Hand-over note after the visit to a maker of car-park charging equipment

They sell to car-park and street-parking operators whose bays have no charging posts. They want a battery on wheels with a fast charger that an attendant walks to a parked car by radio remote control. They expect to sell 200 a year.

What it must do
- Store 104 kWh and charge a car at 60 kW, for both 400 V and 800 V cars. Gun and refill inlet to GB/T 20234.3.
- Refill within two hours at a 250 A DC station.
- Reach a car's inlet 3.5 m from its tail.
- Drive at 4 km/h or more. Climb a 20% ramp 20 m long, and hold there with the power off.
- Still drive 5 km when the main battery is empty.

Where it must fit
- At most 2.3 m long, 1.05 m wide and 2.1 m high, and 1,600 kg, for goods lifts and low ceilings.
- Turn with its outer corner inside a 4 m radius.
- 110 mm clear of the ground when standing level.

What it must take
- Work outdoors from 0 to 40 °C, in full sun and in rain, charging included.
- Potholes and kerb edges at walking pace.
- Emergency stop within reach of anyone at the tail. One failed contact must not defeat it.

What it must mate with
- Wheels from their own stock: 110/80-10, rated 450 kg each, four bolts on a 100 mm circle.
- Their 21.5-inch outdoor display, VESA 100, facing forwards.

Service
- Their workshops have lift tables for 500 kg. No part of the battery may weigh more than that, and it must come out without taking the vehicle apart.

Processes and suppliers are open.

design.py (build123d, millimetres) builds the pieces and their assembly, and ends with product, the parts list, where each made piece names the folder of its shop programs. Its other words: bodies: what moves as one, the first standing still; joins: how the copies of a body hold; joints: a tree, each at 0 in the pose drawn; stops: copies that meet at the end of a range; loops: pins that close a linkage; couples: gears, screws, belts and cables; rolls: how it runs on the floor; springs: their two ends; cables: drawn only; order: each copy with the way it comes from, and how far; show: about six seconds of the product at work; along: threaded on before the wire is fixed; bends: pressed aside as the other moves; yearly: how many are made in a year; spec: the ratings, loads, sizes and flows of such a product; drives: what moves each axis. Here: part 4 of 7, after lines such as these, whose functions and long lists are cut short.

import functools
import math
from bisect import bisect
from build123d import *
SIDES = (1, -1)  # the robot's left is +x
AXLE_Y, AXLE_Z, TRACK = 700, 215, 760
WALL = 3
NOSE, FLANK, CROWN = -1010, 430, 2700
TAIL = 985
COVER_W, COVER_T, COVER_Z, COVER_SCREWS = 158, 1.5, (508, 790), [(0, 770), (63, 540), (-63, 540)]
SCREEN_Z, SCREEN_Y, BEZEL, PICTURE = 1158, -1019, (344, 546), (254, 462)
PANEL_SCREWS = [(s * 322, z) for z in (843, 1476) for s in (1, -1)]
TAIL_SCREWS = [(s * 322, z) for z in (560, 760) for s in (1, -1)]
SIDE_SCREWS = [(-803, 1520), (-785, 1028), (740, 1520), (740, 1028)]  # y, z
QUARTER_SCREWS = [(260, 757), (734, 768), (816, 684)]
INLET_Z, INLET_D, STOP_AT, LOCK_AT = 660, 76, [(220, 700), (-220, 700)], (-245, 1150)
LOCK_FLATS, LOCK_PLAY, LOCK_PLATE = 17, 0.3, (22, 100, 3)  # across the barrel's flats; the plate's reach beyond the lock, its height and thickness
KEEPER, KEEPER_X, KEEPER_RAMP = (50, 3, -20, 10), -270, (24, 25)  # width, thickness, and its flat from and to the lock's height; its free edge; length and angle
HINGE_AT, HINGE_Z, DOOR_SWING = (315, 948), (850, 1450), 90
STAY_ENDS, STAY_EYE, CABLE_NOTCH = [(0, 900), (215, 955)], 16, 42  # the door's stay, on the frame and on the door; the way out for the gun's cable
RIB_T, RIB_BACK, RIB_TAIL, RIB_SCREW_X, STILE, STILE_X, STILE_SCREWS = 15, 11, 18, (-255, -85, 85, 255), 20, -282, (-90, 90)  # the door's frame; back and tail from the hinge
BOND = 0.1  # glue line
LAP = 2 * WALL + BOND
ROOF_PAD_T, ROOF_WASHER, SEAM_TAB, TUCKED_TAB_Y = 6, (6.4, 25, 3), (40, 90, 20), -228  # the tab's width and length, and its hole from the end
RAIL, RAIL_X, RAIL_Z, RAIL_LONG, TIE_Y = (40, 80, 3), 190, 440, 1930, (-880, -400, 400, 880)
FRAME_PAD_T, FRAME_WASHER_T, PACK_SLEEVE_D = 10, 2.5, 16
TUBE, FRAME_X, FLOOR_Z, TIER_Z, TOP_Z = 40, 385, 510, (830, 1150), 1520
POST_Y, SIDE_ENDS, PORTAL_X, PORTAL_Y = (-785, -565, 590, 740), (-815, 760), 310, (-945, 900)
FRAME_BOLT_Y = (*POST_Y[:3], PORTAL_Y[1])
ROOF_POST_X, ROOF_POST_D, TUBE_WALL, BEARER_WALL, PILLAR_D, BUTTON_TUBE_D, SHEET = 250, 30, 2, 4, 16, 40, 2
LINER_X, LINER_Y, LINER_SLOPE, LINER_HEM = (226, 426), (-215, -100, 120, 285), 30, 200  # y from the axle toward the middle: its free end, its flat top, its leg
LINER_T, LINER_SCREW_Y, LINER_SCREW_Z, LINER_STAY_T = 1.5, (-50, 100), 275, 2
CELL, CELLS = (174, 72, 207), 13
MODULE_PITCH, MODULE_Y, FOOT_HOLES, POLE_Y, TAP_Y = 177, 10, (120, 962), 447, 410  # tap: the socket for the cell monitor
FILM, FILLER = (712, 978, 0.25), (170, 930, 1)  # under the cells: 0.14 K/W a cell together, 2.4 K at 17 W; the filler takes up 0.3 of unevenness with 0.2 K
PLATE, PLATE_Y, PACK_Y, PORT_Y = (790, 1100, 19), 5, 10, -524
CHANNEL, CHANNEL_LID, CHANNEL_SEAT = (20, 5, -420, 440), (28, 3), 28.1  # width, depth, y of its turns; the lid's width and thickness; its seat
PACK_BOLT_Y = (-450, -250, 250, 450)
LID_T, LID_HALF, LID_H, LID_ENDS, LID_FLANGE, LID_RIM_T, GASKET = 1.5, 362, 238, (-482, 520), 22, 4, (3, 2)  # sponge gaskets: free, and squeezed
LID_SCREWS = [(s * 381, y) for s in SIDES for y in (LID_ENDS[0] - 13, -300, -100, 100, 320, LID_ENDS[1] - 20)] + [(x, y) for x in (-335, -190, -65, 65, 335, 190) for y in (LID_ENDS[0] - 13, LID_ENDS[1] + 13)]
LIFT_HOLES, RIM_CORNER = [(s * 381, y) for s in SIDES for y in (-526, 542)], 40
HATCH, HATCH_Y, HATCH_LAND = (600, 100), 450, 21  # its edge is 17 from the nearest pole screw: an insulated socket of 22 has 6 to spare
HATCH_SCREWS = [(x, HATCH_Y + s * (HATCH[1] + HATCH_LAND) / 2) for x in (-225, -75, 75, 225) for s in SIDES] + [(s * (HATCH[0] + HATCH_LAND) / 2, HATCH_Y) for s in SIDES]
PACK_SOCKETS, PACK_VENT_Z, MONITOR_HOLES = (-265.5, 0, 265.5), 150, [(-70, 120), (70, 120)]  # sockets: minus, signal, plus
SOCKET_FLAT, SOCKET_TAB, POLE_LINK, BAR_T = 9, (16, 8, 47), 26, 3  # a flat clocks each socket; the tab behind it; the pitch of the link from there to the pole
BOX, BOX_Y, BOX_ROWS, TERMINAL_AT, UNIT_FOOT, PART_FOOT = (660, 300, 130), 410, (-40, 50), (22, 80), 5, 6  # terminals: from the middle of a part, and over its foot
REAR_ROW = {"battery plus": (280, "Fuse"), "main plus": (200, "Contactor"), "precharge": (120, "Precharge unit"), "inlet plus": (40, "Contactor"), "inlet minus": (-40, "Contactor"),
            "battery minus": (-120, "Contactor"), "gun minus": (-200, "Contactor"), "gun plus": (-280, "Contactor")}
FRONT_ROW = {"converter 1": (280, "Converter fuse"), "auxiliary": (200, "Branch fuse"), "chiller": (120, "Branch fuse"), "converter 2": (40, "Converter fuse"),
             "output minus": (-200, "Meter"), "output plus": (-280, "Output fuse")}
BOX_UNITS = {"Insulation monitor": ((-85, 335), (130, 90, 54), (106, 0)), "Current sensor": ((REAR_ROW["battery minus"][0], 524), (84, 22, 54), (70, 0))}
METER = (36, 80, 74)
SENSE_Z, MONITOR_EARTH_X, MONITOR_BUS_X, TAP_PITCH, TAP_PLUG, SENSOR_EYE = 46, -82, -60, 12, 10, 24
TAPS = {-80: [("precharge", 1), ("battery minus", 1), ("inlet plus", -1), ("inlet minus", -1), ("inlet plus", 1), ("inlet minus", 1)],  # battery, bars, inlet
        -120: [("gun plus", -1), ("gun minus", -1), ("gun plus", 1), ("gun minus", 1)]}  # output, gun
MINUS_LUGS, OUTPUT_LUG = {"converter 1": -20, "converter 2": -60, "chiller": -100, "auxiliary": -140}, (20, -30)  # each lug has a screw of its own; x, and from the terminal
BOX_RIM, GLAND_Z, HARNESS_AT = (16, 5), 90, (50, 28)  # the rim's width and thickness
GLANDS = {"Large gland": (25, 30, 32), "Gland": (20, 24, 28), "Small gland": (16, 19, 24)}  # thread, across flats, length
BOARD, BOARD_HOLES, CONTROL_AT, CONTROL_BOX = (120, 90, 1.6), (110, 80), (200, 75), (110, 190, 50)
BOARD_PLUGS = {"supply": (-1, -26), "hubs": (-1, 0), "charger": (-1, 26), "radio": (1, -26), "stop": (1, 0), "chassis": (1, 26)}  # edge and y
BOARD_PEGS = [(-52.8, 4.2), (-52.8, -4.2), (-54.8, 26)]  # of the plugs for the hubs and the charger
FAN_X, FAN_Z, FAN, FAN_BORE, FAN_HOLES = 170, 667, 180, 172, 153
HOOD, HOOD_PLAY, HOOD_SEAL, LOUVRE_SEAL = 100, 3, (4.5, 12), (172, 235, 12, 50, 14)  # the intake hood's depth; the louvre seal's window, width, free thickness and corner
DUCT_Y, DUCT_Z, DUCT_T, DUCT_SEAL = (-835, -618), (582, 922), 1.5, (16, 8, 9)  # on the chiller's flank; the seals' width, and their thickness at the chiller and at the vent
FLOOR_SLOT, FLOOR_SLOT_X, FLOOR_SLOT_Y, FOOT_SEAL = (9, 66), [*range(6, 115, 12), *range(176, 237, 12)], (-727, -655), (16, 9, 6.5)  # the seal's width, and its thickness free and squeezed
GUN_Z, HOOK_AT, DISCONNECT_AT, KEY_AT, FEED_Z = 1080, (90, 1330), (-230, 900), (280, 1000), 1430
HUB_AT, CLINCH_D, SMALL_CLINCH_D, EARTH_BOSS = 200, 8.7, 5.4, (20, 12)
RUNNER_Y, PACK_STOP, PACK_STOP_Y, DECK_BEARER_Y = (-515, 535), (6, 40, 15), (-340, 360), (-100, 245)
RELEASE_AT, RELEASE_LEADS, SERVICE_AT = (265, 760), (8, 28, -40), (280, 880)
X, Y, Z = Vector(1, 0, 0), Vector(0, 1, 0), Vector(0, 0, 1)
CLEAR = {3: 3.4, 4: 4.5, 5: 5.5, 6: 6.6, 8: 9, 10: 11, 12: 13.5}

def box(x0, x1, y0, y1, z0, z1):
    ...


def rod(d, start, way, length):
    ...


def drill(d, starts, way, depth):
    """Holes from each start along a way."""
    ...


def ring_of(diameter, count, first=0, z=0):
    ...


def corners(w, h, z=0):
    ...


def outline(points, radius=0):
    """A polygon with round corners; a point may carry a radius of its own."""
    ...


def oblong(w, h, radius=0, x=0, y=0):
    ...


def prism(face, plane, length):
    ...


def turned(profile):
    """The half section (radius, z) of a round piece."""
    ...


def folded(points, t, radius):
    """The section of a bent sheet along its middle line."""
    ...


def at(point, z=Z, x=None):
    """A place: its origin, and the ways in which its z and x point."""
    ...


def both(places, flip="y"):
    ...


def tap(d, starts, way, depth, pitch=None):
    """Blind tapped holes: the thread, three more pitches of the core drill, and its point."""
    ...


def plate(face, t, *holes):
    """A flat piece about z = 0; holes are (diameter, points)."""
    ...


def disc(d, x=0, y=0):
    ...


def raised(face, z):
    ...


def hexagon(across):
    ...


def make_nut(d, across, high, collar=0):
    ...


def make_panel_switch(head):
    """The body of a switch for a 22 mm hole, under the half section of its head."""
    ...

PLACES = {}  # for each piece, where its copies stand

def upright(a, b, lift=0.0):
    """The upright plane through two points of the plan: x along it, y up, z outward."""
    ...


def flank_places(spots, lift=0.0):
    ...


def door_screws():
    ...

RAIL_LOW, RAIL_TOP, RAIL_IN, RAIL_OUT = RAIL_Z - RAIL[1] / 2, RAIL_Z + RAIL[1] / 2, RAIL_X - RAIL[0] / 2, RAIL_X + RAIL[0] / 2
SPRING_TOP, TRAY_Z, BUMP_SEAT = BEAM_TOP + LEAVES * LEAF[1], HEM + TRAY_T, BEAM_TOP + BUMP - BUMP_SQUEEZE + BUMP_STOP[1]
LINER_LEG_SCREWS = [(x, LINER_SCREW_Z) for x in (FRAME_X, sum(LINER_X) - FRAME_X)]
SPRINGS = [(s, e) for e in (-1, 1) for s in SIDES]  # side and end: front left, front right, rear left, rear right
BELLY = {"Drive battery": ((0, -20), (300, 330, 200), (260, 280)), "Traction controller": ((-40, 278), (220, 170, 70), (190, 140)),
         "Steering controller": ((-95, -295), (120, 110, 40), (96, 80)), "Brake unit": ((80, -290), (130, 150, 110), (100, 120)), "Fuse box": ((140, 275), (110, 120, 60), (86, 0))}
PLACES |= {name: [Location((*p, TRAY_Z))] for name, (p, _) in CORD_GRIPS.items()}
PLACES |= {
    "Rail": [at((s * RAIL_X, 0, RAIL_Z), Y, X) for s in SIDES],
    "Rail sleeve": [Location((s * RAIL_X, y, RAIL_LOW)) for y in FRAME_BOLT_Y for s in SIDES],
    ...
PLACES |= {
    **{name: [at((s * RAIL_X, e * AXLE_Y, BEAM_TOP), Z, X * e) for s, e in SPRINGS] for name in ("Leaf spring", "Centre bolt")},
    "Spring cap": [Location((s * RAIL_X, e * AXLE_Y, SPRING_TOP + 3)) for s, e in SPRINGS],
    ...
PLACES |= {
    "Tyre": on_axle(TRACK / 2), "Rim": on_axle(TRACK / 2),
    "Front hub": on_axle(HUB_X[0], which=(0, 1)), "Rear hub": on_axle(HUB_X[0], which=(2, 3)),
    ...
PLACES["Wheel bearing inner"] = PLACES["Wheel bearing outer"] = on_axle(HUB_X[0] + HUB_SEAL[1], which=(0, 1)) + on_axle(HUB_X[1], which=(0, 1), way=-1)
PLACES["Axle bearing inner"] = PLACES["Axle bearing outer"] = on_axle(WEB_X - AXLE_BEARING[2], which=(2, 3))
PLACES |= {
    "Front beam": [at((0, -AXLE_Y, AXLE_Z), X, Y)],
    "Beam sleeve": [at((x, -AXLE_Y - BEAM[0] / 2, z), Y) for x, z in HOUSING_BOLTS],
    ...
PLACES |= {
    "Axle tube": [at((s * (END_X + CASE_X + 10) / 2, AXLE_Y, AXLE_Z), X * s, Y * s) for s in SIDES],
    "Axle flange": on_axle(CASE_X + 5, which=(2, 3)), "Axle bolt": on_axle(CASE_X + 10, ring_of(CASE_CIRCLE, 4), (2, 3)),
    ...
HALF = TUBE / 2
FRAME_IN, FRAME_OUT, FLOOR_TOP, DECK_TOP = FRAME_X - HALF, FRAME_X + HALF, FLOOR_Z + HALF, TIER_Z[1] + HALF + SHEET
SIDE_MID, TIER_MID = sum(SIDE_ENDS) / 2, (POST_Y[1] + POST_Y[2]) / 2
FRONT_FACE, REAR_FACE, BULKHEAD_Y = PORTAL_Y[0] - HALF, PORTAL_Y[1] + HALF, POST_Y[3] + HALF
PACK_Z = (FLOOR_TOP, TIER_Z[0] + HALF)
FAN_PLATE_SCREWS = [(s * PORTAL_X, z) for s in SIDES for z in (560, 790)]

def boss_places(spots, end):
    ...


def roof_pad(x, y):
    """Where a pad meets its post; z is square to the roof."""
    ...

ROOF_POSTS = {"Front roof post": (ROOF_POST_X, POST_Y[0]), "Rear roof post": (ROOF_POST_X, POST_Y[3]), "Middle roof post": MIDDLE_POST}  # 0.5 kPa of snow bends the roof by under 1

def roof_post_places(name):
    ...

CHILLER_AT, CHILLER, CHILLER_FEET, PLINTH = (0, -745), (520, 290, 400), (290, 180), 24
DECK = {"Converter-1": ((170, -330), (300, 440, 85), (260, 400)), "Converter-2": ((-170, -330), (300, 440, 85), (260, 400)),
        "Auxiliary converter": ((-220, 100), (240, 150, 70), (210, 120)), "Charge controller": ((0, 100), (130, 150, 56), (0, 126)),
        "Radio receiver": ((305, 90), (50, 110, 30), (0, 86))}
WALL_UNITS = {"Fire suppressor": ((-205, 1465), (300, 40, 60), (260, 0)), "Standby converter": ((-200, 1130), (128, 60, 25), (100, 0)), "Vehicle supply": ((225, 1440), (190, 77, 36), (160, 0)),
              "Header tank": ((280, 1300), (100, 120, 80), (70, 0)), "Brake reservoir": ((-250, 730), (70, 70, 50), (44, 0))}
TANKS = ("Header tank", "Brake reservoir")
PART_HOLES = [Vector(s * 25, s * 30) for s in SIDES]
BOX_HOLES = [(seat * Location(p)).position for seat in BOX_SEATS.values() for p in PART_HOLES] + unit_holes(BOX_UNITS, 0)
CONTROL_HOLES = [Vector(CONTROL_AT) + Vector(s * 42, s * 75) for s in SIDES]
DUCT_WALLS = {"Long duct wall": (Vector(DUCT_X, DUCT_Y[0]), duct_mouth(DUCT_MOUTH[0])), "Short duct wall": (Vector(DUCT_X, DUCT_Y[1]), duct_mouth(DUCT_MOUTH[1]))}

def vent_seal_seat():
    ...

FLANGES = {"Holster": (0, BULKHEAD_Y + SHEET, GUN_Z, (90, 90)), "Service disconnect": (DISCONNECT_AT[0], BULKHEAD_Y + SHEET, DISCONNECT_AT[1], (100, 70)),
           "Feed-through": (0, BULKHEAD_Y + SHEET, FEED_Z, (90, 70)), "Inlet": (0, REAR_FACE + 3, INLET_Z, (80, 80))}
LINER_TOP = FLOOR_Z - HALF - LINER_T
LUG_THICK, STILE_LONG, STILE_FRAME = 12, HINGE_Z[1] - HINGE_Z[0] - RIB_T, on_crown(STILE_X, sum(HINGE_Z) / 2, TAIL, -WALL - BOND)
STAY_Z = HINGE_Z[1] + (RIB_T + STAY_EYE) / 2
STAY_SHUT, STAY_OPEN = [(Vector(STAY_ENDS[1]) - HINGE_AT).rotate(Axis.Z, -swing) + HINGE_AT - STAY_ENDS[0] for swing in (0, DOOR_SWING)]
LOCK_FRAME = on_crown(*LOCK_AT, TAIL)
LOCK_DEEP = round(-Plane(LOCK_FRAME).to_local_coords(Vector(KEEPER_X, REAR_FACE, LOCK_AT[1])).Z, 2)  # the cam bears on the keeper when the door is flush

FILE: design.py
def make_lock_core():
    with BuildPart() as core:
        revolve(turned([(0, 10), (10, 10), (10, 4.1), (6.95, 4.1), (6.95, -LOCK_DEEP), (0, -LOCK_DEEP)]))
        extrude(raised(oblong(8, 38, 3), 10), amount=14)
        add(rod(16, (0, 0, 10), Z, 14))
        add(box(-1, 1, -4, 4, 8, 24), mode=Mode.SUBTRACT)  # for the key
        extrude(raised(oblong(8, 8), -LOCK_DEEP), amount=-2.8)
        drill(5, [(0, 0, -LOCK_DEEP - 3)], Z, 14)
    return core.part


def make_lock_cam():
    with BuildPart() as cam:
        plate(oblong(53, 22, 9, 15.5), 3)
        extrude(oblong(8.2, 8.2), amount=2, both=True, mode=Mode.SUBTRACT)
    return cam.part


def along_x(y, z):
    return at((0, y, z), X, Y)


def along_y(x, y, z):
    return at((x, y, z), Y, X)


def facing(y, z=0, x=0, way=-1):
    """A flat piece that stands across the robot: its x and y are the robot's x and z."""
    return at((x, y, z), Y * way, -X * way)


def on_washers(places, t=1.6):
    return [place * Location((0, 0, t)) for place in places]


POST_MID = (TOP_Z + FLOOR_Z) / 2
FRAME_SEATS = [Location((s * RAIL_X, y, FLOOR_TOP + SHEET * (y == POST_Y[0]))) for y in FRAME_BOLT_Y for s in SIDES] + [at((s * RAIL_X, y, RAIL_LOW), -Z) for y in FRAME_BOLT_Y for s in SIDES]
# for the two converters, the auxiliary converter, the distribution box, the two packs, the chiller, the gun, the inlet, and two for the insulation monitor
EARTH_POINTS = [*[Location((x, y, DECK_TOP)) for x, y in ((330, -80), (-330, -80), (-75, -25), (-325, 190))], *[Location((220, POST_Y[2], z)) for z in PACK_Z],
                Location((300, -860, FLOOR_TOP + SHEET)), at((80, BULKHEAD_Y, FEED_Z), -Y), at((90, REAR_FACE, INLET_Z), -Y), *[Location((MONITOR_EARTH_X, y, DECK_TOP)) for y in (150, 110)]]
PLACES |= {
    "Floor tube": [along_y(s * FRAME_X, SIDE_MID, FLOOR_Z) for s in SIDES], "Top tube": [along_y(s * FRAME_X, SIDE_MID, TOP_Z) for s in SIDES],
    "Post": [Location((s * FRAME_X, y, POST_MID)) for y in POST_Y for s in SIDES] + [Location((s * PORTAL_X, PORTAL_Y[1], POST_MID)) for s in SIDES],
    "Front post": [Location((s * PORTAL_X, PORTAL_Y[0], POST_MID)) for s in SIDES],

    "Rack tube": [along_y(s * FRAME_X, TIER_MID, TIER_Z[0]) for s in SIDES], "Deck tube": [along_y(s * FRAME_X, TIER_MID, TIER_Z[1]) for s in SIDES],
    "Bearer sleeve": [Location((s * RAIL_X, y, FLOOR_Z - HALF)) for y in FRAME_BOLT_Y for s in SIDES],
    "Pack sleeve": [Location((s * FRAME_X, PACK_Y + y, z - TUBE)) for z in PACK_Z for s in SIDES for y in PACK_BOLT_Y],
    "Bearer": [along_x(y, FLOOR_Z) for y in POST_Y[:3]],
    "Hook tube": [along_x(POST_Y[3], HOOK_AT[1])],
    "Cross tube": [along_x(POST_Y[3], FLOOR_Z), along_x(POST_Y[2], TIER_Z[0]), *[along_x(y, TIER_Z[1]) for y in POST_Y[1:3]], *[along_x(y, TOP_Z) for x, y in ROOF_POSTS.values()]],
    "Pack runner": [along_x(y, z - HALF) for z in PACK_Z for y in RUNNER_Y], "Deck bearer": [along_x(y, TIER_Z[1]) for y in DECK_BEARER_Y],
    "Pack stop": [Location((-(PLATE[0] + PACK_STOP[0]) / 2, y, z)) for z in PACK_Z for y in PACK_STOP_Y],
    "Duct plate": both([Location((0, 0, z)) for z in DUCT_Z], "z"),
    **{name: both([upright(a, b).location * Location(((b - a).length / 2, sum(DUCT_Z) / 2, 0))]) for name, (a, b) in DUCT_WALLS.items()},
    "Chiller seal": both([at((CHILLER[0] / 2, sum(DUCT_Y) / 2, sum(DUCT_Z) / 2), X, Y)]), "Vent seal": both([vent_seal_seat()]), "Foot seal": [Location((*CHILLER_AT, FLOOR_TOP + SHEET))],
    "Intake hood": [Location((0, FRONT_FACE, FLOOR_TOP + SHEET))], "Hood seal": [Location((0, FRONT_FACE + HOOD, FLOOR_TOP + SHEET))], "Louvre seal": both([facing(FRONT_FACE - SHEET, FAN_Z, FAN_X)]),
    "Portal tube": [along_x(PORTAL_Y[0], FLOOR_Z), *[along_x(y, TOP_Z) for y in PORTAL_Y]], "Rear bearer": [along_x(PORTAL_Y[1], FLOOR_Z)],
    "Portal stub": [along_y(s * (PORTAL_X - 6), y, z) for z in (FLOOR_Z, TOP_Z) for y in ((POST_Y[0] + PORTAL_Y[0]) / 2, (POST_Y[3] + PORTAL_Y[1]) / 2) for s in SIDES],
    "Flank boss": both(flank_places(SIDE_SCREWS, -WALL)), "Seam boss": both(flank_places(QUARTER_SCREWS[1:2], -LAP)), "Corner boss": both(flank_places(QUARTER_SCREWS[2:], -WALL)),
    "Seam bracket": both(flank_places(QUARTER_SCREWS[:1], -LAP), "x"), "Bracket screw": both([at((FRAME_X, QUARTER_SCREWS[0][0], TIER_Z[0] - HALF - 3), -Z)]),
    "Front boss": boss_places(PANEL_SCREWS, NOSE), "Tail boss": boss_places(TAIL_SCREWS, TAIL), "Button tube": boss_places(STOP_AT, TAIL),
    "Earth boss": EARTH_POINTS, "Earth screw": [p * Location((0, 0, EARTH_BOSS[1])) for p in EARTH_POINTS],
    "Upper cover boss": boss_places(COVER_SCREWS[:1], NOSE), "Lower cover boss": boss_places(COVER_SCREWS[1:], NOSE),
    **{name: roof_post_places(name) for name in ROOF_POSTS},
    **{name: both([roof_pad(*p).offset(lift).location for p in ROOF_POSTS.values()]) for name, lift in (("Roof pad", ROOF_PAD_T / 2), ("Roof cushion", ROOF_PAD_T))},
    "Front floor": [Location((0, 0, FLOOR_TOP + SHEET / 2))], "Rear floor": [Location((0, 0, FLOOR_TOP + SHEET / 2))], "Top deck": [Location((0, 0, DECK_TOP - SHEET / 2))],
    "Bulkhead": [facing(BULKHEAD_Y + SHEET / 2)], "Cable hook": [at((s * HOOK_AT[0], BULKHEAD_Y, HOOK_AT[1]), Y, Z) for s in SIDES],
    "Screen carrier": [facing(FRONT_FACE - 1.5, SCREEN_Z)], "Inlet plate": [facing(REAR_FACE + 1.5, INLET_Z)], "Fan plate": [facing(FRONT_FACE - SHEET / 2)],
    "Fan plate screw": [at((x, FRONT_FACE - SHEET, z), -Y) for x, z in FAN_PLATE_SCREWS],
    "Wheel liner": [at((s * sum(LINER_X) / 2, e * AXLE_Y, 0), -X * e, -Y * e) for s, e in SPRINGS],
    "Liner screw": [at((s * FRAME_X, e * (AXLE_Y - y), LINER_TOP), -Z) for s, e in SPRINGS for y in LINER_SCREW_Y]
    + [at((s * x, e * (AXLE_Y - LINER_Y[3] + LINER_T / 2), z), Y * e) for s, e in SPRINGS for x, z in LINER_LEG_SCREWS],
    "Frame washer": FRAME_SEATS,
    "Frame bolt": on_washers(FRAME_SEATS[:8], FRAME_WASHER_T), "Frame nut": on_washers(FRAME_SEATS[8:], FRAME_WASHER_T),
    **{name: [at((*STAY_ENDS[0], STAY_Z), Z, STAY_SHUT)] for name in ("Stay tube", "Stay rod")}, "Stay boss": [Location((*STAY_ENDS[0], STAY_Z + STAY_EYE / 2))],
    "Stay pin": [at((*p, STAY_Z + s * STAY_EYE / 2), -Z * s) for p, s in zip(STAY_ENDS, SIDES)],
    "Hinge lug": [Location((*HINGE_AT, z - (RIB_T + LUG_THICK) / 2)) for z in HINGE_Z], "Hinge pin": [Location((*HINGE_AT, z - RIB_T / 2)) for z in HINGE_Z],
    "Door stop": [Location((HINGE_AT[0] - RIB_BACK - RIB_T / 2, REAR_FACE + RIB_T / 2, z)) for z in HINGE_Z], "Door buffer": [facing(REAR_FACE, z, -PORTAL_X, 1) for z in HINGE_Z],
    "Door rib": [Location((0, 0, z)) for z in HINGE_Z], "Door stile": [STILE_FRAME], "Door washer": door_screws(), "Door screw": on_washers(door_screws()),
    "Stile screw": [STILE_FRAME * at((0, s * (STILE_LONG / 2 + RIB_T), -STILE / 2), Y * s) for s in SIDES],
    "Lock keeper": [facing(REAR_FACE, LOCK_AT[1], KEEPER_X - KEEPER[0] / 2, 1)], "Lock plate": [LOCK_FRAME * Location((0, 0, -WALL - BOND - LOCK_PLATE[2] / 2))],
    "Lock barrel": [LOCK_FRAME], "Lock core": [LOCK_FRAME], "Lock nut": [LOCK_FRAME * at((0, 0, -WALL - BOND - LOCK_PLATE[2]), -Z)],
    "Lock cam": [LOCK_FRAME * Location((0, 0, -LOCK_DEEP - 1.5))], "Lock screw": [LOCK_FRAME * at((0, 0, -LOCK_DEEP - 3), -Z)]}


# ================================================================ battery packs, with heights from the top of the cold plate
MODULE_X = [(k - 1.5) * MODULE_PITCH for k in range(4)]
MODULE_HOLES = [Vector(x, MODULE_Y) + p for x in MODULE_X for p in corners(*FOOT_HOLES)]
PACK_BOLTS = [(s * FRAME_X, y) for s in SIDES for y in PACK_BOLT_Y]
PORTS = [(MODULE_X[0], PORT_Y), (MODULE_X[3], PORT_Y)]
CELL_SEAT = FILM[2] + FILLER[2]
CELL_TOP = CELL_SEAT + CELL[2]
POLE_TOP, LID_SEAT = CELL_TOP + 10, GASKET[1]
PACK_SOCKET_Z, RIM_TOP, LID_TOP = POLE_TOP - SOCKET_TAB[1] / 2 - LID_SEAT, LID_SEAT + LID_RIM_T, LID_SEAT + LID_H


def channel(width):
    """The coolant's way from port to port, once along each module."""
    front, rear = CHANNEL[2:]
    points = [PORTS[0], (MODULE_X[0], rear), (MODULE_X[1], rear), (MODULE_X[1], front), (MODULE_X[2], front), (MODULE_X[2], rear), (MODULE_X[3], rear), PORTS[1]]
    return folded(points, width, 40 - width / 2).fuse(*[disc(width, *p) for p in PORTS]).clean().face()


def make_cold_plate():
    with BuildPart() as cold:
        extrude(oblong(*PLATE[:2], y=PLATE_Y), amount=-PLATE[2])
        for width, depth in ((CHANNEL_SEAT, CHANNEL_LID[1]), (CHANNEL[0], CHANNEL_LID[1] + CHANNEL[1])):
            extrude(raised(channel(width), -PLATE[2]), amount=depth, mode=Mode.SUBTRACT)
        for d, points in ((16, PORTS), (5, LID_SCREWS), (10, LIFT_HOLES), (CLEAR[10], PACK_BOLTS)):
            drill(d, [(*p, 0) for p in points], -Z, PLATE[2])
        tap(6, MODULE_HOLES, -Z, 12)  # blind, as they lie inside the gasket
    return cold.part


def make_channel_lid():
    with BuildPart() as lid:
        plate(channel(CHANNEL_LID[0]), CHANNEL_LID[1])
    return lid.part


def make_insulating_film():
    """Parts the cells from the earthed plate, beside their own wrap."""
    with BuildPart() as film:
        plate(oblong(*FILM[:2], 4, 0, MODULE_Y), FILM[2], (CLEAR[6], MODULE_HOLES))
    return film.part


def make_gap_filler():
    """Laid on the film as beads of paste, and drawn as its module spreads it."""
    with BuildPart() as filler:
        extrude(oblong(*FILLER[:2], 10), amount=FILLER[2])
    return filler.part


def make_battery_module():
    """Thirteen cells in series between two end plates, whose feet keep them a filler's thickness off the plate; welded links; plus is at +y."""
    half = CELLS * CELL[1] / 2
    with BuildPart() as module:
        add(box(-CELL[0] / 2 + 2, CELL[0] / 2 - 2, -half - 6, half + 6, CELL_SEAT, CELL_TOP - 3))
        for k in range(CELLS):
            y = (k - CELLS // 2) * CELL[1]
            add(box(-CELL[0] / 2, CELL[0] / 2, y - CELL[1] / 2 + 1, y + CELL[1] / 2 - 1, CELL_SEAT, CELL_TOP))
            if k:
                add(box(48 * (-1) ** k, 76 * (-1) ** k, y - CELL[1] - 14, y + 14, CELL_TOP, CELL_TOP + 4))
        for s in SIDES:
            add([box(-75, 75, s * half, s * (half + 20), FILM[2], 10), box(-16, 16, s * (POLE_Y - 16), s * (POLE_Y + 16), CELL_TOP - 3, POLE_TOP),
                 box(-10, 10, s * (TAP_Y - 6), s * (TAP_Y + 6), CELL_TOP, POLE_TOP + 4)])
        drill(CLEAR[6], corners(*FOOT_HOLES), Z, 10)
        drill(8, [(0, s * POLE_Y, POLE_TOP) for s in SIDES], -Z, 15)
    return module.part


def busbar(pitch, end=15):
    with BuildPart() as bar:
        plate(oblong(pitch + 2 * end, 30, 4), BAR_T, (CLEAR[8], [(s * pitch / 2, 0) for s in SIDES]))
    return bar.part


def make_pole_link():
    return busbar(POLE_LINK, 11)


def make_terminal_screw(d, length):
    """With its captive conical spring washer, drawn pressed flat; z = 0 is under the washer."""
    with BuildPart() as screw:
        add([rod(d, (0, 0, 2), -Z, length), rod(2 * d + 2, (0, 0, 0), Z, 2)])
        extrude(raised(hexagon(1.5 * d + 1), 2), amount=0.66 * d)
    return screw.part


def make_module_link():
    return busbar(MODULE_PITCH)


def make_box_link():
    return busbar(BOX_ROWS[1] - BOX_ROWS[0] - 2 * TERMINAL_AT[0])


def make_pack_lid():
    """The pole links and the monitor's plugs are fitted through its hatch, once it is down."""
    half, top = LID_HALF - LID_T / 2, LID_H - LID_T / 2
    with BuildPart() as lid:
        add(prism(folded([(-half, LID_RIM_T), (-half, top), (half, top), (half, LID_RIM_T)], LID_T, LID_T), Plane.XZ.offset(-LID_ENDS[1]), LID_ENDS[1] - LID_ENDS[0]))
        extrude(raised(oblong(*HATCH, 8, 0, HATCH_Y), LID_H), amount=-LID_T, mode=Mode.SUBTRACT)
        drill(SMALL_CLINCH_D, [(*p, LID_H) for p in HATCH_SCREWS], -Z, LID_T)
    return lid.part


def hatch_plate(t, window):
    with BuildPart() as sheet:
        plate(oblong(HATCH[0] + 2 * HATCH_LAND, HATCH[1] + 2 * HATCH_LAND, 12, 0, HATCH_Y), t, (CLEAR[4], HATCH_SCREWS))
        if window:
            extrude(oblong(*HATCH, 8, 0, HATCH_Y), amount=t, both=True, mode=Mode.SUBTRACT)
    return sheet.part


def make_hatch_cover():
    return hatch_plate(SHEET, window=False)


def make_hatch_gasket():
    return hatch_plate(GASKET[0], window=True)


def lid_end(*holes):
    plate(outline([(-LID_HALF, LID_RIM_T), (LID_HALF, LID_RIM_T), (LID_HALF, LID_H, 2 * LID_T), (-LID_HALF, LID_H, 2 * LID_T)]), LID_T, *holes)


def make_front_lid_end():
    with BuildPart() as end:
        lid_end((20.5, [(0, PACK_VENT_Z)]))
    return end.part


def make_rear_lid_end():
    with BuildPart() as end:
        lid_end((CLEAR[4], MONITOR_HOLES))
        with BuildSketch():
            with Locations([(x, PACK_SOCKET_Z) for x in PACK_SOCKETS]):
                Circle(10.25)
            with Locations((0, PACK_SOCKET_Z + SOCKET_FLAT + 0.25)):
                Rectangle(2 * LID_HALF, 5, align=(Align.CENTER, Align.MIN), mode=Mode.SUBTRACT)
        extrude(amount=LID_T, both=True, mode=Mode.SUBTRACT)
    return end.part


def lid_frame(t):
    middle, long = sum(LID_ENDS) / 2, LID_ENDS[1] - LID_ENDS[0]
    half, front, rear = PLATE[0] / 2, LID_ENDS[0] - LID_FLANGE, LID_ENDS[1] + LID_FLANGE
    side = [(half, front), (half, rear - RIM_CORNER), (half - RIM_CORNER, rear)]
    plate(outline(side + [(-x, y) for x, y in side[::-1]], 4), t, (CLEAR[5], LID_SCREWS), (CLEAR[10], PACK_BOLTS))
    extrude(oblong(2 * LID_HALF - 6, long - 2, 4, 0, middle), amount=t, both=True, mode=Mode.SUBTRACT)


def make_lid_rim():
    """Welded to the lid all round, it presses the gasket without a break."""
    with BuildPart() as rim:
        lid_frame(LID_RIM_T)
    return rim.part


def make_pack_gasket():
    with BuildPart() as gasket:
        lid_frame(GASKET[0])
        for x, y in PACK_BOLTS:  # room for the spacers
            extrude(oblong(41, 21, 8, x + math.copysign(10, x), y), amount=GASKET[0], both=True, mode=Mode.SUBTRACT)
    return gasket.part


def make_cell_monitor():
    with BuildPart() as monitor:
        extrude(oblong(170, 90, 5), amount=16)
        drill(4, [(x, 0, 0) for x, z in MONITOR_HOLES], Z, 10)
    return monitor.part


TAB_HOLE = (0, SOCKET_TAB[1] / 2, MODULE_Y + POLE_Y + POLE_LINK - LID_ENDS[1] - LID_T)


def panel_socket(nose, key):
    """Its plug fits only a nose of this radius, with the key at this angle."""
    revolve(turned([(0, -16), (10, -16), (10, 0), (17, 0), (17, 4), (nose, 4), (nose, 23), (nose - 3, 27), (0, 27)]))
    add(box(-10, 10, SOCKET_FLAT, 11, -16, 0), mode=Mode.SUBTRACT)
    add(box(-2, 2, nose - 1, nose + 3, 8, 22).rotate(Axis.Z, key))


def make_pack_socket(key=0):
    wide, thick, long = SOCKET_TAB
    with BuildPart() as socket:
        panel_socket(14, key)
        add(box(-wide / 2, wide / 2, -thick / 2, thick / 2, -long, 0))
        drill(8, [TAB_HOLE], -Y, thick)
    return socket.part


def make_signal_socket():
    with BuildPart() as socket:
        panel_socket(10, 180)
        drill(1.5, ring_of(9, 6, 0, 27), -Z, 8)
    return socket.part


def make_pack_vent():
    with BuildPart() as vent:
        revolve(turned([(0, -13), (10, -13), (10, 0), (16, 0), (16, 10), (13, 13), (0, 13)]))
    return vent.part


def make_hose_barb():
    with BuildPart() as barb:
        revolve(turned([(5.5, -10), (8, -10), (8, 0), (7.5, 0), (7.5, 22), (8.5, 22), (7.5, 28), (8.5, 28), (7, 35), (5.5, 35)]))
        extrude(hexagon(21), amount=7)
        drill(11, [(0, 0, 0)], Z, 8)
    return barb.part


PACKS = [Location((0, PACK_Y, z + PLATE[2])) for z in PACK_Z]


def in_packs(places):
    return [pack * place for pack in PACKS for place in places]


LINKS = [(0, -1), (1, 1), (2, -1)]  # from this module to the next, at its front or rear end
POLES = [(k + j, e) for k, e in LINKS for j in (0, 1)]
SOCKET_SEATS = [at((x, LID_ENDS[1] + LID_T, LID_SEAT + PACK_SOCKET_Z), Y, -X) for x in PACK_SOCKETS]
PLACES |= {
    "Cold plate": PACKS, "Channel lid": in_packs([Location((0, 0, CHANNEL_LID[1] / 2 - PLATE[2]))]),
    "Battery module": in_packs([Location((x, MODULE_Y, 0), (0, 0, 180 * (1 - k % 2))) for k, x in enumerate(MODULE_X)]),
    "Insulating film": in_packs([Location((0, 0, FILM[2] / 2))]), "Gap filler": in_packs([Location((x, MODULE_Y, FILM[2])) for x in MODULE_X]),
    "Module screw": in_packs([Location(p + Z * 10) for p in MODULE_HOLES]),
    "Module link": in_packs([Location((MODULE_X[k] + MODULE_PITCH / 2, MODULE_Y + e * POLE_Y, POLE_TOP + BAR_T / 2)) for k, e in LINKS]),
    "Pole link": in_packs([Location((x, MODULE_Y + POLE_Y + POLE_LINK / 2, POLE_TOP + BAR_T / 2), (0, 0, 90)) for x in PACK_SOCKETS[::2]]),
    "Pole screw": in_packs([Location((MODULE_X[k], MODULE_Y + e * POLE_Y, POLE_TOP + BAR_T)) for k, e in POLES]
                           + [Location((x, MODULE_Y + POLE_Y + y, POLE_TOP + BAR_T)) for x in PACK_SOCKETS[::2] for y in (0, POLE_LINK)]),
    "Lid rim": in_packs([Location((0, 0, RIM_TOP - LID_RIM_T / 2))]), "Hatch nut": in_packs([at((*p, LID_TOP - LID_T), -Z) for p in HATCH_SCREWS]),
    "Hatch gasket": in_packs([Location((0, 0, LID_TOP + GASKET[0] / 2))]), "Hatch cover": in_packs([Location((0, 0, LID_TOP + GASKET[1] + SHEET / 2))]),
    "Hatch screw": in_packs([Location((*p, LID_TOP + GASKET[1] + SHEET)) for p in HATCH_SCREWS]),
    "Pack gasket": in_packs([Location((0, 0, GASKET[0] / 2))]), "Pack lid": in_packs([Location((0, 0, LID_SEAT))]),
    "Front lid end": in_packs([facing(LID_ENDS[0] - LID_T / 2, LID_SEAT)]), "Rear lid end": in_packs([facing(LID_ENDS[1] + LID_T / 2, LID_SEAT)]),
    "Lid screw": in_packs([Location((*p, RIM_TOP)) for p in LID_SCREWS]),
    **{name: in_packs([seat]) for name, seat in zip(("Minus socket", "Signal socket", "Pack socket"), SOCKET_SEATS)},
    "Socket nut": in_packs([at((x, LID_ENDS[1], LID_SEAT + PACK_SOCKET_Z), -Y, X) for x in PACK_SOCKETS] + [at((0, LID_ENDS[0], LID_SEAT + PACK_VENT_Z), Y, X)]),
    "Pack vent": in_packs([at((0, LID_ENDS[0] - LID_T, LID_SEAT + PACK_VENT_Z), -Y)]), "Gasket spacer": in_packs([Location((*p, 0)) for p in PACK_BOLTS]),
    "Cell monitor": in_packs([at((0, LID_ENDS[1], LID_SEAT + MONITOR_HOLES[0][1]), -Y, X)]),
    "Sealing washer": in_packs([at((x, LID_ENDS[1] + LID_T, LID_SEAT + z), Y) for x, z in MONITOR_HOLES]),
    "Monitor screw": in_packs([at((x, LID_ENDS[1] + LID_T + 0.8, LID_SEAT + z), Y) for x, z in MONITOR_HOLES]),
    "Hose barb": in_packs([Location((*p, 0)) for p in PORTS]),
    "Pack bolt": in_packs([Location((*p, RIM_TOP)) for p in PACK_BOLTS])}


# ================================================================ charger, controls and cooling
def cased_unit(entry, sockets, fins=0):
    """A bought unit in its case, from its underside. Sockets are (x, end, z, diameter); fins stand on its top."""
    (wide, deep, high), holes = entry[1:]
    with BuildPart() as unit:
        extrude(oblong(wide, deep, 6), amount=high - 10 * bool(fins))
        if fins:
            add([box(x - 1.5, x + 1.5, 8 - deep / 2, deep / 2 - 8, high - 10, high) for x in [(k + 0.5 - fins / 2) * (wide - 16) / fins for k in range(fins)]])
        add([rod(d, (x, e * deep / 2, z), Y * e, 12) for x, e, z, d in sockets])
        feet = [Vector(p) for p in dict.fromkeys(tuple(c) for c in corners(*holes))]
        if entry not in DECK.values():
            drill(6, feet, Z, 14)
        else:
            drill(CLEAR[6], feet, Z, UNIT_FOOT)
            drill(14, [p + Z * UNIT_FOOT for p in feet], Z, high)
    return unit.part


SOCKETS = {"Drive battery": [(-120, 1, 170, 24), (125, 1, 170, 24), (80, 1, 170, 16), (0, -1, 170, 14), (40, 1, 170, 14)],
           "Fuse box": [(25, -1, 30, 16), (44, -1, 30, 16), (-25, 1, 30, 20), (10, 1, 30, 12), (35, 1, 30, 14)],
           "Traction controller": [(-80, 1, 35, 24), (-12, 1, 35, 26), (30, 1, 18, 16), (55, 1, 18, 12), (85, 1, 35, 16)],
           "Steering controller": [(-40, -1, 18, 18), (-15, -1, 18, 16), (10, -1, 18, 12), (35, -1, 18, 14)],
           "Brake unit": [(45, -1, 60, 18), (-40, -1, 60, 14)],
           "Converter-1": [(x, 1, 66, 20) for x in (-120, -80, 80, 120)] + [(0, 1, 66, 14), (-60, -1, 40, 16), (60, -1, 40, 16)],
           "Auxiliary converter": [(-60, 1, 44, 16), (-20, 1, 44, 16), (-30, -1, 40, 20), (80, -1, 40, 16), (80, 1, 36, 12), (20, -1, 20, 12), (50, -1, 40, 14)],
           "Charge controller": [(x, 1, HARNESS_AT[1], 16) for x in (-50, -25, 0, 25, HARNESS_AT[0])] + [(-30, -1, 28, 16), (30, -1, 28, 16), (0, 1, SENSE_Z, 14), (-52, -1, SENSE_Z, 12)],
           "Radio receiver": [(0, 1, 22, 12)], "Fire suppressor": [(-120, -1, 50, 10), (100, -1, 30, 24)],
           "Standby converter": [(40, -1, 13, 14), (-40, 1, 13, 14)], "Vehicle supply": [(70, -1, 26, 14), (-70, -1, 26, 14), (0, -1, 26, 10)],
           "Header tank": [(-8, -1, 55, 12), (8, -1, 55, 8)], "Brake reservoir": [(0, -1, 25, 10)]}


def make_drive_battery():
    return cased_unit(BELLY["Drive battery"], SOCKETS["Drive battery"])


def make_traction_controller():
    return cased_unit(BELLY["Traction controller"], SOCKETS["Traction controller"], 16)


def make_steering_controller():
    return cased_unit(BELLY["Steering controller"], SOCKETS["Steering controller"], 9)


FUSE_BOX_FEED = Vector(-15, -38, BELLY["Fuse box"][1][2] + 12)


def make_fuse_box():
    wide, deep, high = BELLY["Fuse box"][1]
    with BuildPart() as unit:
        add([cased_unit(BELLY["Fuse box"], SOCKETS["Fuse box"]), rod(24, FUSE_BOX_FEED, -Z, 12)])
        extrude(raised(oblong(wide - 10, 70, 5, 0, deep / 2 - 40), high), amount=6)  # the lid over the fuses
    return unit.part


BRAKE_PORTS, BRAKE_FEED = (30, -50, 10, -20), (0, -30)


def make_brake_unit():
    with BuildPart() as unit:
        add(cased_unit(BELLY["Brake unit"], SOCKETS["Brake unit"]))
        add([rod(10, (*p, 110), Z, 12) for p in [(x, 45) for x in BRAKE_PORTS] + [BRAKE_FEED]])
    return unit.part


def make_converter():
    return cased_unit(DECK["Converter-1"], SOCKETS["Converter-1"])


def make_auxiliary_converter():
    return cased_unit(DECK["Auxiliary converter"], SOCKETS["Auxiliary converter"], 18)


def make_charge_controller():
    return cased_unit(DECK["Charge controller"], SOCKETS["Charge controller"])


def make_radio_receiver():
    with BuildPart() as unit:
        add(cased_unit(DECK["Radio receiver"], SOCKETS["Radio receiver"]))
        add(rod(9, (0, 15, 30), Z, 170))  # aerial
    return unit.part


def make_wall_unit(name):
    entry = WALL_UNITS[name]
    wide, high, deep = entry[1]
    with BuildPart() as unit:
        add(cased_unit(entry, SOCKETS[name]))
        if name in TANKS:
            add(rod(36, (0, high / 2, deep - 22), Y, 20))  # filler cap
    return unit.part


CHILLER_PORTS = [(x, y) for x in (-200, -60, 60, 200) for y in (100,)]


def make_chiller():
    wide, deep, high = CHILLER
    band, _, gap = FOOT_SEAL
    with BuildPart() as chiller:
        extrude(raised(oblong(wide, deep, 10), gap), amount=high - gap)
        extrude(oblong(wide - 2 * band, deep - 2 * band), amount=PLINTH, mode=Mode.SUBTRACT)
        add([box(s * CHILLER_FEET[0] / 2 - 20, s * CHILLER_FEET[0] / 2 + 20, -120, 110, 0, PLINTH) for s in SIDES])
        add([box(-230, 230, -deep / 2, 5 - deep / 2, z, z + 8) for z in range(50, 370, 16)], mode=Mode.SUBTRACT)
        add([box(s * wide / 2, s * (wide / 2 - 5), -80, 116, z, z + 8) for z in range(64, 376, 16) for s in SIDES], mode=Mode.SUBTRACT)
        add([prism(oblong(*FLOOR_SLOT, 0, s * x, y - CHILLER_AT[1]), Plane.XY.offset(PLINTH), 5) for s in SIDES for x in FLOOR_SLOT_X for y in FLOOR_SLOT_Y], mode=Mode.SUBTRACT)
        add([rod(16, (*p, high), Z, 28) for p in CHILLER_PORTS] + [rod(12, (200, -60, high), Z, 14), rod(22, (-200, -60, high), Z, 14), rod(16, (-140, -60, high), Z, 14)])
        drill(8, [p + Vector(0, -5) for p in corners(*CHILLER_FEET)], Z, 18)
    return chiller.part


def make_fan():
    with BuildPart() as frame:
        extrude(oblong(FAN, FAN, 10), amount=38)
        drill(FAN_BORE, [(0, 0, 0)], Z, 38)
        add([rod(60, (0, 0, 32), Z, 6), box(-88, 88, -4, 4, 33, 38), box(-4, 4, -88, 88, 33, 38), rod(12, (0, 0, 6), Z, 26)])
        for r in range(39, 86, 10):  # finger guard
            revolve(Plane.XZ * oblong(2, 3, 0, r, 36.5))
        drill(4, corners(FAN_HOLES, FAN_HOLES), Z, 12)
    return frame.part


def make_fan_rotor():
    with BuildPart() as rotor:
        add(rod(60, (0, 0, 3), Z, 28.8))
        drill(12.1, [(0, 0, 5.8)], Z, 28)
        add([Rotation(0, 0, 360 * k / 7) * Location((55, 0, 17), (32, 0, 0)) * box(-29, 27, -21, 21, -0.8, 0.8) for k in range(7)])
    return rotor.part


TERMINALS = [(0, s * TERMINAL_AT[0], TERMINAL_AT[1]) for s in SIDES]


def switchgear(body):
    """A part of the distribution box: a foot for two M6 screws, and two M8 terminals on top."""
    with BuildPart() as part:
        extrude(oblong(66, 84, 8), amount=PART_FOOT)
        add([body, *[rod(22, p, -Z, 20) for p in TERMINALS]])
        drill(CLEAR[6], PART_HOLES, Z, PART_FOOT)
        drill(8, TERMINALS, -Z, 15)
    return part.part


def make_contactor():
    """With a socket for its coil and one for its mirror contact."""
    return switchgear(rod(64, (0, 0, 0), Z, 72) + [box(-7, 7, -33, 0, z - SHEET - 5, z - SHEET + 5) for z in (HARNESS_AT[1], SENSE_Z)])


def make_fuse(d=40):
    return switchgear(box(-14, 14, -36, 36, 0, 62) + rod(d, (0, -10, 70 - d / 2), Y, 20))


def make_precharge_unit():
    return switchgear(box(-18, 18, -36, 36, 0, 68))


def make_meter():
    wide, deep, high = METER
    return switchgear(box(-wide / 2, wide / 2, -deep / 2, deep / 2, 0, high))


def tap_poles(x):
    """Along one of the monitor's plugs."""
    return [TAP_PITCH * (k - (len(TAPS[x]) - 1) / 2) for k in range(len(TAPS[x]))]


def make_insulation_monitor():
    """Its measuring plugs are on top, its earth socket at the front, its socket for CAN and 12 V at the rear."""
    (middle, _), (wide, deep, high), (pitch, _) = BOX_UNITS["Insulation monitor"]
    with BuildPart() as monitor:
        extrude(oblong(wide, deep, 6), amount=PART_FOOT)
        extrude(oblong(pitch - 18, deep, 4), amount=high)
        for x in TAPS:
            extrude(raised(oblong(TAP_PITCH, TAP_PITCH * len(TAPS[x]), 1, x - middle), high), amount=TAP_PLUG)
        add([rod(14, (x - middle, e * deep / 2, SENSE_Z - SHEET), Y * e, 12) for x, e in ((MONITOR_EARTH_X, -1), (MONITOR_BUS_X, 1))])
        drill(CLEAR[6], [(s * pitch / 2, 0, 0) for s in SIDES], Z, PART_FOOT)
    return monitor.part


def make_current_sensor():
    """The battery's minus lead passes through its eye, between the gland and the main contactor."""
    _, (wide, deep, ring), (pitch, _) = BOX_UNITS["Current sensor"]
    eye = Vector(0, -deep / 2, GLAND_Z - SHEET)
    with BuildPart() as sensor:
        extrude(oblong(wide, deep, 4), amount=PART_FOOT)
        add([box(-17, 17, -deep / 2, deep / 2, 0, eye.Z), rod(ring, eye, Y, deep), rod(12, (0, 0, SENSE_Z - SHEET), -X, ring / 2)])
        drill(SENSOR_EYE, [eye], Y, deep)
        drill(CLEAR[6], [(s * pitch / 2, 0, 0) for s in SIDES], Z, PART_FOOT)
    return sensor.part

def post(name, end):
    """The front (-1) or the rear (1) terminal of a part, in plan; the main fuse's rear one is its outer."""
    x, kind = (FRONT_ROW | REAR_ROW)[name]
    return Vector(x, BOX_Y + BOX_ROWS[name in REAR_ROW]) + (X if kind == "Fuse" else Y) * (end * TERMINAL_AT[0])


# what each bar joins: M8 terminals, and lugs on M6 clinch nuts
BARS = {"Battery bar": ([post("battery plus", -1), post("main plus", 1), post("precharge", 1)], []),
        "Plus bar": ([post(name, -1) for name in ("main plus", "precharge", "inlet plus")] + [post(name, 1) for name in MINUS_LUGS], []),
        "Minus bar": ([post("inlet minus", -1), post("battery minus", -1)], [Vector(x, post("chiller", 1).Y) for x in MINUS_LUGS.values()]),
        "Output bar": ([Vector()], [Vector(s * OUTPUT_LUG[0], OUTPUT_LUG[1]) for s in SIDES])}
OUTPUTS, REAR_LEADS = ("output minus", "output plus"), [name for name in REAR_ROW if name not in ("main plus", "precharge")]
BAR_LUGS = BARS["Minus bar"][1] + [post(name, -1) + p for name in OUTPUTS for p in BARS["Output bar"][1]]


def make_bar(name):
    """A strip along its longest row of holes, and a tongue to each of the others."""
    posts, lugs = BARS[name]
    xs, ys = zip(*[(p.X, p.Y) for p in posts + lugs])
    row = max(ys, key=ys.count)
    with BuildPart() as bar:
        for p in posts:
            if p.Y != row:
                plate(oblong(30, abs(p.Y - row) + 30, 4, p.X, (p.Y + row) / 2), BAR_T)
        plate(oblong(max(xs) - min(xs) + 22, 30, 4, (max(xs) + min(xs)) / 2, row), BAR_T, *[(d, points) for d, points in ((CLEAR[8], posts), (CLINCH_D, lugs)) if points])
    return bar.part


# the glands of each box: kind, x, wall, z
BOX_GLANDS = [*[("Large gland", post(name, 1).X, 1, GLAND_Z) for name in REAR_LEADS],
              *[("Gland" if "converter" in name else "Small gland", x, -1, GLAND_Z) for name in MINUS_LUGS for x in (FRONT_ROW[name][0], MINUS_LUGS[name])],
              *[("Gland", p.X, -1, GLAND_Z) for p in BAR_LUGS[4:]], ("Small gland", HARNESS_AT[0], -1, HARNESS_AT[1]), *[("Small gland", x, -1, SENSE_Z) for x in (0, MONITOR_EARTH_X)]]
ENTRY_Z = 24
CONTROL_GLANDS = [("Small gland", -y, wall, ENTRY_Z) for wall, y in BOARD_PLUGS.values()]


def make_tray(size, glands, *holes):
    """A channel whose walls stand at the front and the rear; two ends and a rim are welded on, and make it a box that seals to IP65."""
    wide, deep, high = size
    with BuildPart() as tray:
        extrude(Plane.YZ * folded([(1 - deep / 2, high), (1 - deep / 2, 1), (deep / 2 - 1, 1), (deep / 2 - 1, high)], SHEET, SHEET), amount=wide / 2, both=True)
        for kind, x, wall, z in glands:
            drill(GLANDS[kind][0] + 0.3, [(x, wall * deep / 2, z)], -Y * wall, SHEET)
        for d, points in holes:
            drill(d, points, Z, SHEET)
    return tray.part


def make_tray_end(size):
    half, high = size[1] / 2, size[2]
    with BuildPart() as end:
        plate(outline([(-half, 0, 2 * SHEET), (half, 0, 2 * SHEET), (half, high), (-half, high)]), SHEET)
    return end.part


def cover_screws(size):
    """Round the rim of a box, outside its walls, no more than 175 apart."""
    wide, deep = size[0] + BOX_RIM[0] + 2 * SHEET, size[1] + BOX_RIM[0]
    across, along = math.ceil(wide / 175), math.ceil(deep / 175)
    return [Vector(wide * (i / across - 0.5), deep * (j / along - 0.5)) for i in range(across + 1) for j in range(along + 1) if i in (0, across) or j in (0, along)]


def box_top(size, t, hole, window=True):
    with BuildPart() as sheet:
        plate(oblong(size[0] + 2 * (BOX_RIM[0] + SHEET), size[1] + 2 * BOX_RIM[0], 8), t, (hole, cover_screws(size)))
        if window:
            extrude(oblong(size[0] - SHEET, size[1] - 3 * SHEET, 3), amount=t, both=True, mode=Mode.SUBTRACT)
    return sheet.part


def make_tray_rim(size):
    return box_top(size, BOX_RIM[1], 4)


def make_tray_gasket(size):
    return box_top(size, GASKET[0], CLEAR[4])


def make_gland(kind, lead):
    """As tightened on its lead."""
    d, across, long = GLANDS[kind]
    with BuildPart() as gland:
        revolve(turned([(0, -9), (d / 2, -9), (d / 2, long - 6), (across / 2 - 0.5, long - 6), (across / 2 - 0.5, long, 4), (0, long)]))
        extrude(hexagon(across), amount=5)
        extrude(raised(hexagon(across), 9), amount=long - 15)
        drill(lead, [(0, 0, -9)], Z, long + 9)
    return gland.part


def make_gland_nut(kind):
    return make_nut(GLANDS[kind][0], GLANDS[kind][1] + 1, 5)


def make_distribution_tray():
    return make_tray(BOX, BOX_GLANDS, (CLEAR[6], [p - Vector(0, BOX_Y) for p in BOX_HOLES]))


def make_distribution_cover():
    return box_top(BOX, SHEET, CLEAR[4], window=False)


def make_control_tray():
    return make_tray(CONTROL_BOX, CONTROL_GLANDS, (CLEAR[6], [p - Vector(CONTROL_AT) for p in CONTROL_HOLES]), (4.2, corners(*BOARD_HOLES[::-1])))


def make_control_cover():
    return box_top(CONTROL_BOX, SHEET, CLEAR[4], window=False)


def make_control_board():
    with BuildPart() as board:
        extrude(oblong(*BOARD[:2]), amount=BOARD[2])
        drill(3.2, corners(*BOARD_HOLES), Z, BOARD[2])
        drill(3, BOARD_PEGS, Z, BOARD[2])
    return board.part


def make_grommet(hole):
    r = hole / 2
    with BuildPart() as grommet:
        revolve(turned([(r - 3, -3), (r + 3, -3), (r + 3, -1), (r, -1), (r, 1), (r + 3, 1), (r + 3, 3), (r - 3, 3)]))
    return grommet.part


def make_service_disconnect():
    with BuildPart() as plug:
        extrude(oblong(120, 90, 8), amount=6)
        add([rod(54, (0, 0, 0), -Z, 40), box(-36, 36, -26, 26, 6, 56), box(-30, 30, -5, 5, 56, 82)])
        add(box(-22, 22, -6, 6, 56, 74), mode=Mode.SUBTRACT)
        drill(CLEAR[6], corners(*FLANGES["Service disconnect"][3]), Z, 6)
    return plug.part


def make_feed_through():
    with BuildPart() as block:
        extrude(oblong(110, 90, 8), amount=6)
        add([rod(54, (0, 0, 0), -Z, 24), box(-30, 30, -26, 26, 6, 56), rod(44, (0, 0, 30), -X, 56)])
        drill(CLEAR[6], corners(*FLANGES["Feed-through"][3]), Z, 6)
    return block.part


def make_clinch_nut(d=6, shank=CLINCH_D, body=11, high=4):
    with BuildPart() as nut:
        revolve(turned([(d / 2, -0.9), (shank / 2, -0.9), (shank / 2, 0), (body / 2, 0), (body / 2, high), (d / 2, high)]))
    return nut.part


def make_lamp_hub():
    with BuildPart() as hub:
        extrude(oblong(110, 120, 6), amount=26)
        add([rod(12, (x, y, 26), Z, 10) for x in (-30, 0, 30) for y in (-40, 0, 40)])
        drill(4, [(s * 45, 0, 0) for s in SIDES], Z, 12)
    return hub.part


def contacts(z, way, depth):
    """The nine contacts of GB/T 20234.3."""
    drill(17, [(s * 17, 0, z) for s in SIDES], way, depth)
    drill(11, [(0, -20, z)], way, depth)
    drill(6, [(x, y, z) for x, y in ((-12, 19), (12, 19), (0, 23), (0, 12), (-15, -19), (15, -19))], way, depth)


def make_inlet():
    with BuildPart() as inlet:
        extrude(oblong(100, 100, 10), amount=6)
        add([rod(INLET_D, (0, 0, 6), Z, TAIL - REAR_FACE - 7), rod(INLET_D - 6, (0, 0, 0), -Z, 50)])
        contacts(TAIL - REAR_FACE - 1, -Z, 30)
        drill(CLEAR[6], corners(*FLANGES["Inlet"][3]), Z, 6)
    return inlet.part


def make_inlet_cap():
    r = INLET_D / 2
    with BuildPart() as cap:
        revolve(turned([(0, 0), (r - 0.3, 0), (r - 0.3, -8), (r + 2, -8), (r + 2, 3, 2), (0, 3)]))
    return cap.part


def make_holster():
    with BuildPart() as holster:
        extrude(oblong(112, 112, 10), amount=6)
        add(rod(80, (0, 0, -64), Z, 80))
        drill(64.2, [(0, 0, -58)], Z, 80)
        drill(CLEAR[6], corners(*FLANGES["Holster"][3]), Z, 6)
    return holster.part


GUN_TAIL = Vector(0, -135, 150)


def make_charging_gun():
    with BuildPart() as gun:
        revolve(turned([(0, -58), (30, -58), (32, -56), (32, 17), (38, 20), (40, 60, 30), (30, 118, 12), (0, 122)]))
        with BuildLine(Plane.YZ) as grip:
            Spline((0, 90), (-55, 142), (GUN_TAIL.Y, GUN_TAIL.Z), tangents=((-0.3, 1), (-1, 0)))
        sweep(Plane((0, 0, 90), z_dir=(0, -0.3, 1)) * disc(46), grip.line)
        add(box(-8, 8, 30, 46, 30, 90))  # latch button
        contacts(-58, Z, 20)
    return gun.part


def make_stop_button():
    return make_panel_switch([(10, 8), (10, 16), (20, 16), (20, 22, 3), (12, 28, 8), (0, 29)])


def make_key_switch():
    with BuildPart() as switch:
        add(make_panel_switch([(10, 11), (0, 11)]))
        extrude(raised(oblong(3, 18, 1), 11), amount=22)
    return switch.part


def make_release_handle():
    """It has no latch: the parking brake is off for winching only while it is pulled, and the brake's springs draw it back; its travel is left out"""
    with BuildPart() as handle:
        add(make_panel_switch([(5, 8), (5, 45), (0, 45)]))
        add(rod(16, (0, -35, 45), Y, 70))
    return handle.part


def make_release_switch():
    """Screwed on behind the handle's nut. The handle's first 3 of travel open both stop channels, before the brake lifts."""
    _, up, back = RELEASE_LEADS
    with BuildPart() as switch:
        add([rod(30, (0, 0, back), Z, -back - SHEET - 6), box(-15, 15, 0, up + 10, back, -12)])
        drill(22, [(0, 0, 0)], -Z, -back)
    return switch.part


def make_service_socket():
    return make_panel_switch([(13, 8), (13, 20, 2), (0, 20)])


BOX_FLOOR, BOARD_Z = DECK_TOP + SHEET, DECK_TOP + 10
TERMINAL_Z = BOX_FLOOR + TERMINAL_AT[1]
# these terminals take one lug each, the others one bar, so that every screw keeps 10 of thread
LUG_POSTS = [(name, 1) for name in REAR_LEADS] + [(name, -1) for name in MINUS_LUGS]
BOX_KINDS = {name: kind for name, (x, kind) in (FRONT_ROW | REAR_ROW).items()}
BOXES = {"Distribution": (Vector(0, BOX_Y, DECK_TOP), BOX, BOX_GLANDS), "Control": (Vector(*CONTROL_AT, DECK_TOP), CONTROL_BOX, CONTROL_GLANDS)}
for name, (middle, size, _) in BOXES.items():
    lifts = {"rim": -BOX_RIM[1] / 2, "gasket": GASKET[0] / 2, "cover": GASKET[1] + SHEET / 2}
    PLACES |= {f"{name} {piece}": [Location(middle + Z * (size[2] + BOX_RIM[1] + lift))] for piece, lift in lifts.items()}
    PLACES |= {f"{name} tray": [Location(middle)], f"{name} end": [at(middle + X * (s * (size[0] + SHEET) / 2), X, Y) for s in SIDES]}
for name in GLANDS:
    PLACES[name] = [at(middle + Vector(x, wall * size[1] / 2, z), Y * wall, Z) for middle, size, glands in BOXES.values() for kind, x, wall, z in glands if kind == name]
    PLACES[f"{name} nut"] = [seat * at((0, 0, -SHEET), -Z, X) for seat in PLACES[name]]
PLACES |= {name: [facing(BULKHEAD_Y + SHEET, z, x, 1) if name in TANKS else facing(BULKHEAD_Y, z, x)] for name, ((x, z), *_) in WALL_UNITS.items()}
PLACES |= {name: [Location((*middle, TRAY_Z))] for name, (middle, *_) in BELLY.items()}
PLACES |= {name: [Location((*middle, DECK_TOP))] for name, (middle, *_) in DECK.items() if name[-1].isalpha()}
